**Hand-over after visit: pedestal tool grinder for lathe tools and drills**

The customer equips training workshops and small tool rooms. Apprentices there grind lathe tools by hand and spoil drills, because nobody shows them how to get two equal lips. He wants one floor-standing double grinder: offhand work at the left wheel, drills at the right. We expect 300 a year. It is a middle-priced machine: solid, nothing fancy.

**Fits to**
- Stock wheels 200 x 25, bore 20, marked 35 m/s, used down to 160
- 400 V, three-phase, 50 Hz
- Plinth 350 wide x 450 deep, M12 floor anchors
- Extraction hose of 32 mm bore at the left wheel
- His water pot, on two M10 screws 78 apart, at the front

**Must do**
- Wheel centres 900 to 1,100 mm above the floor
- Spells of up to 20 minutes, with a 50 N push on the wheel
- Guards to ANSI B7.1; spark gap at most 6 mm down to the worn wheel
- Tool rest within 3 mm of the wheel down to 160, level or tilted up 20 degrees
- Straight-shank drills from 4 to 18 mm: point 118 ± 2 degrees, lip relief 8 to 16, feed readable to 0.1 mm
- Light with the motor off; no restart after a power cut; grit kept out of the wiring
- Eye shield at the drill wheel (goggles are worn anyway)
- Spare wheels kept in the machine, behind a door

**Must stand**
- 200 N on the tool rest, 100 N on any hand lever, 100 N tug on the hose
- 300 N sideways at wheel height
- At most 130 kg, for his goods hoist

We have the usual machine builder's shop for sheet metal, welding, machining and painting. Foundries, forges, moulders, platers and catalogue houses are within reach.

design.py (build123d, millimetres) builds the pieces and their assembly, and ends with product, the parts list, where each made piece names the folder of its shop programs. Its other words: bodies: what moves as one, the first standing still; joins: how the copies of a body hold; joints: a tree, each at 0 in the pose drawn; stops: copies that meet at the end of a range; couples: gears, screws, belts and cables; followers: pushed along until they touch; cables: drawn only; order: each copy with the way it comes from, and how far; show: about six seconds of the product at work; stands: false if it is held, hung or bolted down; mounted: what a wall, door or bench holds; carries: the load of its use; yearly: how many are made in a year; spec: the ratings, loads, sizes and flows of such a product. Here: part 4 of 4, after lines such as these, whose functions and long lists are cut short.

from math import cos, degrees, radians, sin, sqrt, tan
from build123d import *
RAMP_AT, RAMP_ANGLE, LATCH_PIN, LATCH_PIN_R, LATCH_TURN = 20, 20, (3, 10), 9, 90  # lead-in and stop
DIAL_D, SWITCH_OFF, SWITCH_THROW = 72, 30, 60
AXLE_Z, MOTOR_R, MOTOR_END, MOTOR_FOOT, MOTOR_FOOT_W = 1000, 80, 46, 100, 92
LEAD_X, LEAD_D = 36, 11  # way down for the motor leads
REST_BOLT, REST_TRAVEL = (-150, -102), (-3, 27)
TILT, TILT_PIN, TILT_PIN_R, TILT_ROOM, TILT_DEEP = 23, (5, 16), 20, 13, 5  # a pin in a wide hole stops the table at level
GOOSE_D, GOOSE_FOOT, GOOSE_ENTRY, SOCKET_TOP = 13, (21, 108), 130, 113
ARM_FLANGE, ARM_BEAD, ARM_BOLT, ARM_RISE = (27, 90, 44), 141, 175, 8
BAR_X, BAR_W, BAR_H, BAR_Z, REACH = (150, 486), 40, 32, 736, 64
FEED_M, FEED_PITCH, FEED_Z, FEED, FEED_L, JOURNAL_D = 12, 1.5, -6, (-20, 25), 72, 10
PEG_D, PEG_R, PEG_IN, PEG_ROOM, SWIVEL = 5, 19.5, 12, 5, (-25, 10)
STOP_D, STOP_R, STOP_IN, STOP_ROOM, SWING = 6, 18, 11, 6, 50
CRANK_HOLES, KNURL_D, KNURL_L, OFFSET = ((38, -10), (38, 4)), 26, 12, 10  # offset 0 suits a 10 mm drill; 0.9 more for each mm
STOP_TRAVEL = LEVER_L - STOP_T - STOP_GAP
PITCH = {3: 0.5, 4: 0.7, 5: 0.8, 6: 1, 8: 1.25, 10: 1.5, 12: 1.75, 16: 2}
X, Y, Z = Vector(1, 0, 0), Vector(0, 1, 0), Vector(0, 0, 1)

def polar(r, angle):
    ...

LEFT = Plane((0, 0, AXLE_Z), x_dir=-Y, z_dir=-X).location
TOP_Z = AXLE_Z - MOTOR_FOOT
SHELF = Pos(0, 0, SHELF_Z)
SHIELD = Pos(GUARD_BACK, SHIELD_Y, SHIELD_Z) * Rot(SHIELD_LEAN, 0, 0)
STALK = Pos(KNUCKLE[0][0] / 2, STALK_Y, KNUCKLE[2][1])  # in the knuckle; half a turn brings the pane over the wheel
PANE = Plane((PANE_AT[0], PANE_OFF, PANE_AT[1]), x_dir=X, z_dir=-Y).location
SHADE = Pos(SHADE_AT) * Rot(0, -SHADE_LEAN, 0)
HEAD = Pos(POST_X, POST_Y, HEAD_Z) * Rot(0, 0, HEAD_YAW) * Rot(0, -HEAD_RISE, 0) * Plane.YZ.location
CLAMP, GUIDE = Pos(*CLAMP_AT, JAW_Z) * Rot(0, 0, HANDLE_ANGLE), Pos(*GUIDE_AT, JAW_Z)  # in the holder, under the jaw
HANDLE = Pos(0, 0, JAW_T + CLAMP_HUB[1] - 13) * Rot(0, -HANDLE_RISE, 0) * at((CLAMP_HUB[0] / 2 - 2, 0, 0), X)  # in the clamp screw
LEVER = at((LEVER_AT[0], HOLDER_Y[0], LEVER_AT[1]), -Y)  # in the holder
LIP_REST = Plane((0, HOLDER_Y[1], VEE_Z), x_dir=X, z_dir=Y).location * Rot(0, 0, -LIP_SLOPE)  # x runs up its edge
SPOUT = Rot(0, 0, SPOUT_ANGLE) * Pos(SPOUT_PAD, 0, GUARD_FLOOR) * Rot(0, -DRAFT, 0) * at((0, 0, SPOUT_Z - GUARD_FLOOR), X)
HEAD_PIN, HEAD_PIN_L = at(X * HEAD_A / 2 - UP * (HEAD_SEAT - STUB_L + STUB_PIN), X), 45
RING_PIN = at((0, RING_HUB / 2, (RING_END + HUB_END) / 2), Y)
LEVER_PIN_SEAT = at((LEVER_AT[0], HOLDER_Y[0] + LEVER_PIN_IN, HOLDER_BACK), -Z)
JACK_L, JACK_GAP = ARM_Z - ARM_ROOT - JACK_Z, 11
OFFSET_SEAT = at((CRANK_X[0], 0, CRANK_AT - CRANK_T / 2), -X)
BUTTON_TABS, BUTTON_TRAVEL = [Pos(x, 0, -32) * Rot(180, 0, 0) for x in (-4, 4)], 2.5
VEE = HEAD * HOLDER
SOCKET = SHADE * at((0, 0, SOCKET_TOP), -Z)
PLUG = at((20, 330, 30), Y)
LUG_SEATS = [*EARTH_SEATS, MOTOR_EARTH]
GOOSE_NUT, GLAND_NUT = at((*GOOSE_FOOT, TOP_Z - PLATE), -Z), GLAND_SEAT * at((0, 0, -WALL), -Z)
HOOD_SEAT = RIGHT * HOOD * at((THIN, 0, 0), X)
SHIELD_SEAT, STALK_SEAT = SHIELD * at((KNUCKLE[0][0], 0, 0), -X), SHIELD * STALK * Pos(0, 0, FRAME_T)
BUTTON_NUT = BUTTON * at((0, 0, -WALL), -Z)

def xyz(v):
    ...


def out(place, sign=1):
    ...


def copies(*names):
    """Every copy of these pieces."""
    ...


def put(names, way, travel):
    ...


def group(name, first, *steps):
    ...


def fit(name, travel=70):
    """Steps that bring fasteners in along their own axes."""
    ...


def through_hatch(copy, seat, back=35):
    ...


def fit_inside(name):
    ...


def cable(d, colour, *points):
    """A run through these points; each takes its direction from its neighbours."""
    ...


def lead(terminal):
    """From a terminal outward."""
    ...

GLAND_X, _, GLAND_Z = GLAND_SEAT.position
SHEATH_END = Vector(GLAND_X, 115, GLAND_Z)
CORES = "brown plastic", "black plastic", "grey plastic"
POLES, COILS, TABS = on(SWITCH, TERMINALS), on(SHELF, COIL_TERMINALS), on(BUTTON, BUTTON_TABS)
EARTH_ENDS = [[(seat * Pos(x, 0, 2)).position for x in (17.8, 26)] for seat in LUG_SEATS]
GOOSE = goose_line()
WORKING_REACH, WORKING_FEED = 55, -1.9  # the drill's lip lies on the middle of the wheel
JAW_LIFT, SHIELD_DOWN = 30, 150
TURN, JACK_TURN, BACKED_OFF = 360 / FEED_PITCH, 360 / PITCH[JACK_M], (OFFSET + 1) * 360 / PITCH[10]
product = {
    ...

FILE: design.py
    "stops": [
        *[{"joint": "latch", "at": end, "between": ["Latch pin-1", "Door-1"]} for end in (0, LATCH_TURN)],
        *[{"joint": "rest tilt", "at": end, "between": ["Tilt pin-1", "Rest slide-1"]} for end in (0, TILT)],
        {"joint": "tilt lock", "at": 0, "between": ["Tilt lock-1", "Rest slide-1"]},
        {"joint": "rest slide", "at": REST_TRAVEL[0], "between": ["Rest slide-1", "Rest bolt-1"]},
        {"joint": "jack", "at": -JACK_GAP * JACK_TURN, "between": ["Jack screw-1", "Jack bracket-1"]},
        *[{"joint": "rise", "at": end, "between": ["Arm-1", "Arm screw-1"]} for end in (-ARM_RISE, ARM_RISE)],
        *[{"joint": "reach", "at": end, "between": ["Arm bar-1", "Bar bolt-1"]} for end in (0, REACH)],
        {"joint": "feed", "at": FEED[0], "between": ["Slide stop screw-1", "Slide base-1"]},
        {"joint": "feed", "at": FEED[1], "between": ["Feed screw-1", "Slide base-1"]},
        *[{"joint": "swivel", "at": end, "between": ["Post collar-1", "Swivel peg-1"]} for end in SWIVEL],
        *[{"joint": "swing", "at": end, "between": ["Stop ring-1", "Swing peg-1"]} for end in (0, SWING)],
        *[{"joint": "offset", "at": end, "between": ["Crank-1", "Swing spindle-1"]} for end in (-OFFSET, OFFSET)],
        {"joint": "offset screw", "at": 0, "between": ["Offset screw-1", "Swing spindle-1"]},
        {"joint": "shank stop", "at": 0, "between": ["Stop rod-1", "Twist drill-1"]},
        {"joint": "shank stop", "at": STOP_TRAVEL, "between": ["Shank stop-1", "Ball knob-2"]},
        {"joint": "jaw", "at": 0, "between": ["Clamp jaw-1", "Twist drill-1"]},
    ],
    "couples": [{"follows": "feed", "drive": "handwheel", "ratio": 1 / TURN, "between": ["Slide base-1", "Feed screw-1"]},
                {"follows": "jaw", "drive": "clamp", "ratio": PITCH[10] / 360, "between": ["Drill holder-1", "Clamp screw-1"]}],
    "followers": [{"joint": "rise", "between": ["Arm-1", "Jack screw-1"], "toward": -1}],

    # The four cores run in the sheath all the way to the plug, and are drawn from where it ends, behind the gland
    "cables": [
        cable(10, "black rubber", SHEATH_END, (GLAND_X, 130, GLAND_Z), (GLAND_X, 160, GLAND_Z), (75, 180, 868), (123, 155, 853), (158, 145, 819), (185, 145, 755), (165, 145, 665),
              (100, 145, 620), (100, 145, 590), (148, 145, 570), (190, 145, 521), (161, 145, 475), (30, 145, 445), (-105, 145, 476), (-131, 145, 569), (-124, 145, 688),
              (-102, 145, 765), (-20, 143, 855), (GLAND_X, 143, GLAND_Z + 20), (72, 143, 845), (70, 160, 600), (50, 175, 300), (25, 215, 70), (20, 290, 30), PLUG.position),
        *[cable(2.8, colour, SHEATH_END, SHEATH_END - (3 * k, 25, 0), (-60, -20 - 6 * k, 830), *reversed(lead(POLES[k]))) for k, colour in enumerate(CORES)],
        cable(2.8, "green-yellow plastic", SHEATH_END, SHEATH_END - 20 * Y, (-60, 85, 790), *reversed(EARTH_ENDS[0])),
        cable(2.8, "green-yellow plastic", *EARTH_ENDS[1], (-60, 20, 800), (0, 0, 860), (0, 0, TOP_Z - 10), *reversed(EARTH_ENDS[2])),
        *[cable(2.8, colour, *lead(POLES[3 + k]), (60, -30, 840), *[(LEAD_X + x, y, z) for z in (TOP_Z - 25, TOP_Z, TOP_Z + 25, AXLE_Z - 56)])
          for k, colour in enumerate(CORES) for x, y in [polar(2.5, 120 * k)]],
        # The lamp is fed ahead of the motor's switch, and has its own in the 24 V lead
        *[cable(2.2, CORES[k], *lead(POLES[k]), (5 * k - 62, -70, 700), *reversed(lead(COILS[k]))) for k in (0, 1)],
        cable(2.2, "red plastic", *lead(COILS[2]), (-30, 10, 700), (-35, -55, 830), *reversed(lead(TABS[0]))),
        *[cable(2.2, "red plastic", *start, GOOSE @ 0 + (x, 0, -35), *[GOOSE @ (step / 15) + x * X for step in range(16)],
                *[(SHADE * Pos(x, y, z)).position for y, z in ((8, GOOSE_ENTRY), (0, GOOSE_ENTRY - 8), (0, SOCKET_TOP - 10))])
          for start, x in (([*lead(TABS[1]), (-25, -50, 850), (10, 80, 840)], -1.2), ([*lead(COILS[3]), (10, 80, 700)], 1.2))],
    ],
    "order": [
        {"put": ["Foot-1"]}, put("Foot end-1", -X, 20), put("Foot end-2", X, 20), put(copies("Anchor spacer"), -Z, 40),
        put("Column front-1", Z, 30), put("Weld boss-1, Weld boss-2", Y, 20), put("Weld boss-3", -X, 20), put("Shelf-1, Top plate-1", Y, 300),
        group("back", "Column back-1", put("Weld boss-4", -X, 20)), put("@back", Y, 200),
        group("wing", "Latch knob-1", put("Latch pin-1", Y, 30)),
        group("door", "Door-1", put("@wing", -Y, 40), *fit("Latch wave washer"), *[put(copy, Y, 30) for copy in copies("Latch sleeve", "Latch tongue", "Latch washer")],
              *fit("Latch screw")),
        {"put": ["@door"], "path": [[22, 0, 0], [0, -60, 0]]}, *[put(f"Hinge lower half-{k}, Hinge upper half-{k}", -Y, 30) for k in (1, 2)],
        put("Name plate-1, Door plate-1", -Y, 10), *fit("Plate rivet"),
        put("Switch gasket-1", -Y, 10), put("Switch-1, Switch terminals-1, Switch knob-1", -Y, 80), *fit("Switch screw"),
        put("Lamp switch-1, Lamp button-1", -X, 45), through_hatch("Lamp switch nut-1", BUTTON_NUT),
        put("Cable gland-1", Y, 20), through_hatch("Gland nut-1", GLAND_NUT), through_hatch("Transformer-1", SHELF), *fit_inside("Transformer washer"), *fit_inside("Transformer screw"),
        group("rotor", "Shaft-1", put("Motor rotor-1", X, 320), put(copies("Drive pin"), Y, 15), put("Bearing inner ring-1, Bearing outer ring-1", -X, 130), put("Bearing inner ring-2, Bearing outer ring-2", X, 130)),
        group("motor", "Motor housing-1", put("Motor stator-1", X, 120), *fit("Stator screw"), put("@rotor", X, 340), put("Preload washer-1", -X, 110),
              put("End bell-1", -X, 240), put("End bell-2", X, 240), *fit("Bell washer", 150), *fit("Bell screw", 150), put("Felt seal-1", -X, 80), put("Felt seal-2", X, 80),
              put("Lead bush-1", -Z, 40), put("Motor plate-1", Z, 10), *fit("Motor plate screw")),
        put("@motor", Z, 120), *fit_inside("Motor washer"), *fit_inside("Motor screw"),
        *[through_hatch(copy, seat) for copy, seat in zip(copies("Earth terminal"), LUG_SEATS)], *fit_inside("Earth washer"), *fit_inside("Earth screw"),
        put("Gooseneck-1", Z, 600), through_hatch("Gooseneck nut-1", GOOSE_NUT),
        put("Shade-1", -Y, 200), {"put": ["Lamp elbow-1"], "path": [[0, -14, 0], out(SHADE * Pos(), -200)]},
        put("Lamp holder-1", out(SOCKET), 130),
        group("guard", "Left guard-1", put("Dust spout-1", out(LEFT * SPOUT), 30)), put("@guard", -X, 100), put("Right guard-1", X, 100), *fit("Hub set screw", 40),
        put("Left tongue-1", -X, 70), put("Right tongue-1", X, 70), *fit("Tongue washer", 20), *fit("Tongue screw", 20),
        put("Spark hood-1", out(HOOD_SEAT), 60), *fit("Hood washer"), put("Wing screw-1", out(HOOD_SEAT), 30),
        *[put(copy, way, 80) for k, side, way in ((1, "Left", -X), (2, "Right", X))
          for copy in (f"Flange-{k}", f"Blotter-{k}", f"Grinding wheel-{k}", f"Blotter-{k + 2}", f"Flange-{k + 2}", f"{side} wheel nut-1")],
        put("Left cover-1", -X, 30), put("Right cover-1", X, 30), *fit("Cover washer"), *fit("Cover screw"),
        put("Stay-1", -Y, 120), put("Stay-2, Stay-3", Y, 120), *fit("Stay bolt", 20), *fit_inside("Stay nut"), *fit("Stay washer", 20), *fit("Stay screw", 20),
        group("shield", "Shield frame-1", put("Shield pane-1", out(SHIELD * STALK * PANE), 10), *fit("Pane screw"), put("Shield knuckle-1", out(STALK_SEAT, -1), 10),
              *fit("Stalk wave washer", 20), *fit("Stalk washer", 20), *fit("Stalk bolt", 40), *fit("Stalk nut", 20)), put("@shield", -X, 30),
        *fit("Shield wave washer"), *fit("Shield washer"), *fit("Shield bolt"), *fit("Shield nut"),
        put("Rest bracket-1", -Y, 80), *fit_inside("Bracket washer"), *fit_inside("Bracket screw"), put("Rest slide-1", -Y, 80), *fit("Rest washer", 20), *fit("Rest bolt", 30),
        group("rest", "Rest leg-1", put("Rest table-1", Z, 10), put("Tilt pin-1", X, 20), put("Tilt lock-1", -X, 40)), {"put": ["@rest"], "path": [[-6, 0, 0], [0, -80, 0]]}, put("Tilt washer-1", X, 20), *fit("Tilt bolt", 45),
        put("Corner plate-1", -Y, 200), *fit("Corner screw"), put("Jack bracket-1", X, 20), *fit_inside("Jack bracket washer"), *fit_inside("Jack bracket screw"), put("Jack screw-1", Z, 40),
        put("Guide key-1", X, 10), put("Arm-1", X, 220), *fit("Arm washer", 20), *fit("Arm screw", 50),
        put("Arm bar-1", -Z, 70), *fit("Bar nut"), *fit("Bar washer", 20), {"put": ["Bar bolt-1"], "path": [[0, 0, 61], [120, 0, 0]]}, put("Grit tray-1", -Y, 200), *fit("Tray washer", 20), *fit("Tray screw", 20),
        put("Slide base-1", Z, 20), *fit("Base screw"), put("Saddle-1", -Y, 230), put("Gib-1", -Y, 250), *fit("Gib screw"), *fit("Gib nut"), *fit("Slide stop screw", 100),
        put("Feed screw-1", -Y, 90), put("End plate-1", -Y, 50), *fit("End plate screw"), put("Key-1", Z, 10), put("Handwheel-1", -Y, 50),
        *fit("Handwheel washer"), *fit("Handwheel nut"), *fit("Swivel peg"),
        group("clamp", "Clamp jaw-1", put("Clamp screw-1", out(VEE), 60), put("Jaw clip-1", -(VEE * CLAMP).x_axis.direction, 15), put("Guide pin-1", out(VEE, -1), 20)),
        group("head", "Head-1", put("Post-1", -Z, 30), put("Head pin-1", out(HEAD * HEAD_PIN), 50), put("Post collar-1", -Z, 90), put("Collar pin-1", X, 60), put("Bush-1", out(HEAD, -1), 30), put("Bush-2", out(HEAD), 30),
              *fit("Swing peg"), *fit("Oil screw"), put("Bellows-1", out(HEAD, -1), 30), put("Swing spindle-1", out(HEAD, -1), 290),
              put("Stop ring-1", out(HEAD), 70), put("Ring pin-1", out(HEAD * RING_PIN), 50), put("Ball knob-1", out(HEAD), 30),
              put("Crank-1", out(HEAD, -1), 50), put("Offset screw-1", out(HEAD * OFFSET_SEAT), 60), put("Drill holder-1", out(HEAD, -1), 40), *fit("Holder screw"),
              *[{"put": [copy], "path": [out(HEAD, -back), xyz(60 * HEAD.y_axis.direction)]} for copy, back in (("Crank washer-1", 10), ("Crank bolt-1", 36))],
              put("Lip rest-1", out(VEE * LIP_REST), 10), *fit("Lip rest screw", 12),
              put("Twist drill-1", out(VEE), 40), put("Swing lever-1", out(VEE * LEVER), 35), put("Lever pin-1", out(VEE * LEVER_PIN_SEAT), 45),
              put("Shank stop-1", out(VEE * LEVER), 210), *fit("Shank stop screw"),
              *fit("Stop rod"), *fit("Stop rod nut"), put("Ball knob-2", out(VEE * LEVER), 30),
              put("@clamp", out(VEE), 70), put("Clamp lever-1", out(VEE * CLAMP * HANDLE), 20), put("Small ball knob-1", out(VEE * CLAMP * HANDLE), 20)),
        put("@head", Z, 60) | {"path": [[0, 0, 55], [0, -250, 0]]}, *fit("Socket screw"),
        put("Hatch gasket-1", Y, 10), put("Service cover-1", Y, 10), *fit("Hatch screw"), put("Mains plug-1", Y, 10), put("Bulb-1", out(SOCKET), 100),
    ],
    "show": [
        {"move": {"lamp button": BUTTON_TRAVEL}, "seconds": 0.2},
        {"light": True, "seconds": 0.2},
        {"move": {"shield turn": 180, "reach": WORKING_REACH, "handwheel": (WORKING_FEED - 2) * TURN}, "seconds": 0.9},
        {"move": {"shield tilt": SHIELD_DOWN, "swivel": SWIVEL[0], "swing": SWING}, "seconds": 1},
        {"move": {"switch": SWITCH_THROW}, "seconds": 0.3},
        {"move": {"wheels": 720, "handwheel": WORKING_FEED * TURN}, "seconds": 0.7, "steady": True},
        *[{"move": {"wheels": 1440 + 720 * k, "swing": swing}, "seconds": 0.7, "steady": True} for k, swing in enumerate((0, SWING, 0, SWING))],
    ],
    "stands": False,  # four M12 anchors hold it to the floor; it is not to be run without them
    "mounted": ["Foot-1"],
    "carries": [{"on": ["Rest table-1"], "newtons": 200}],
    "spec": {"volts": 400, "watts": 750, "size": [850, None, 1470], "work": [{"drive": "handwheel", "by": "hand", "out": "feed", "travel": FEED[1] - FEED[0], "newtons": 200}]},
}
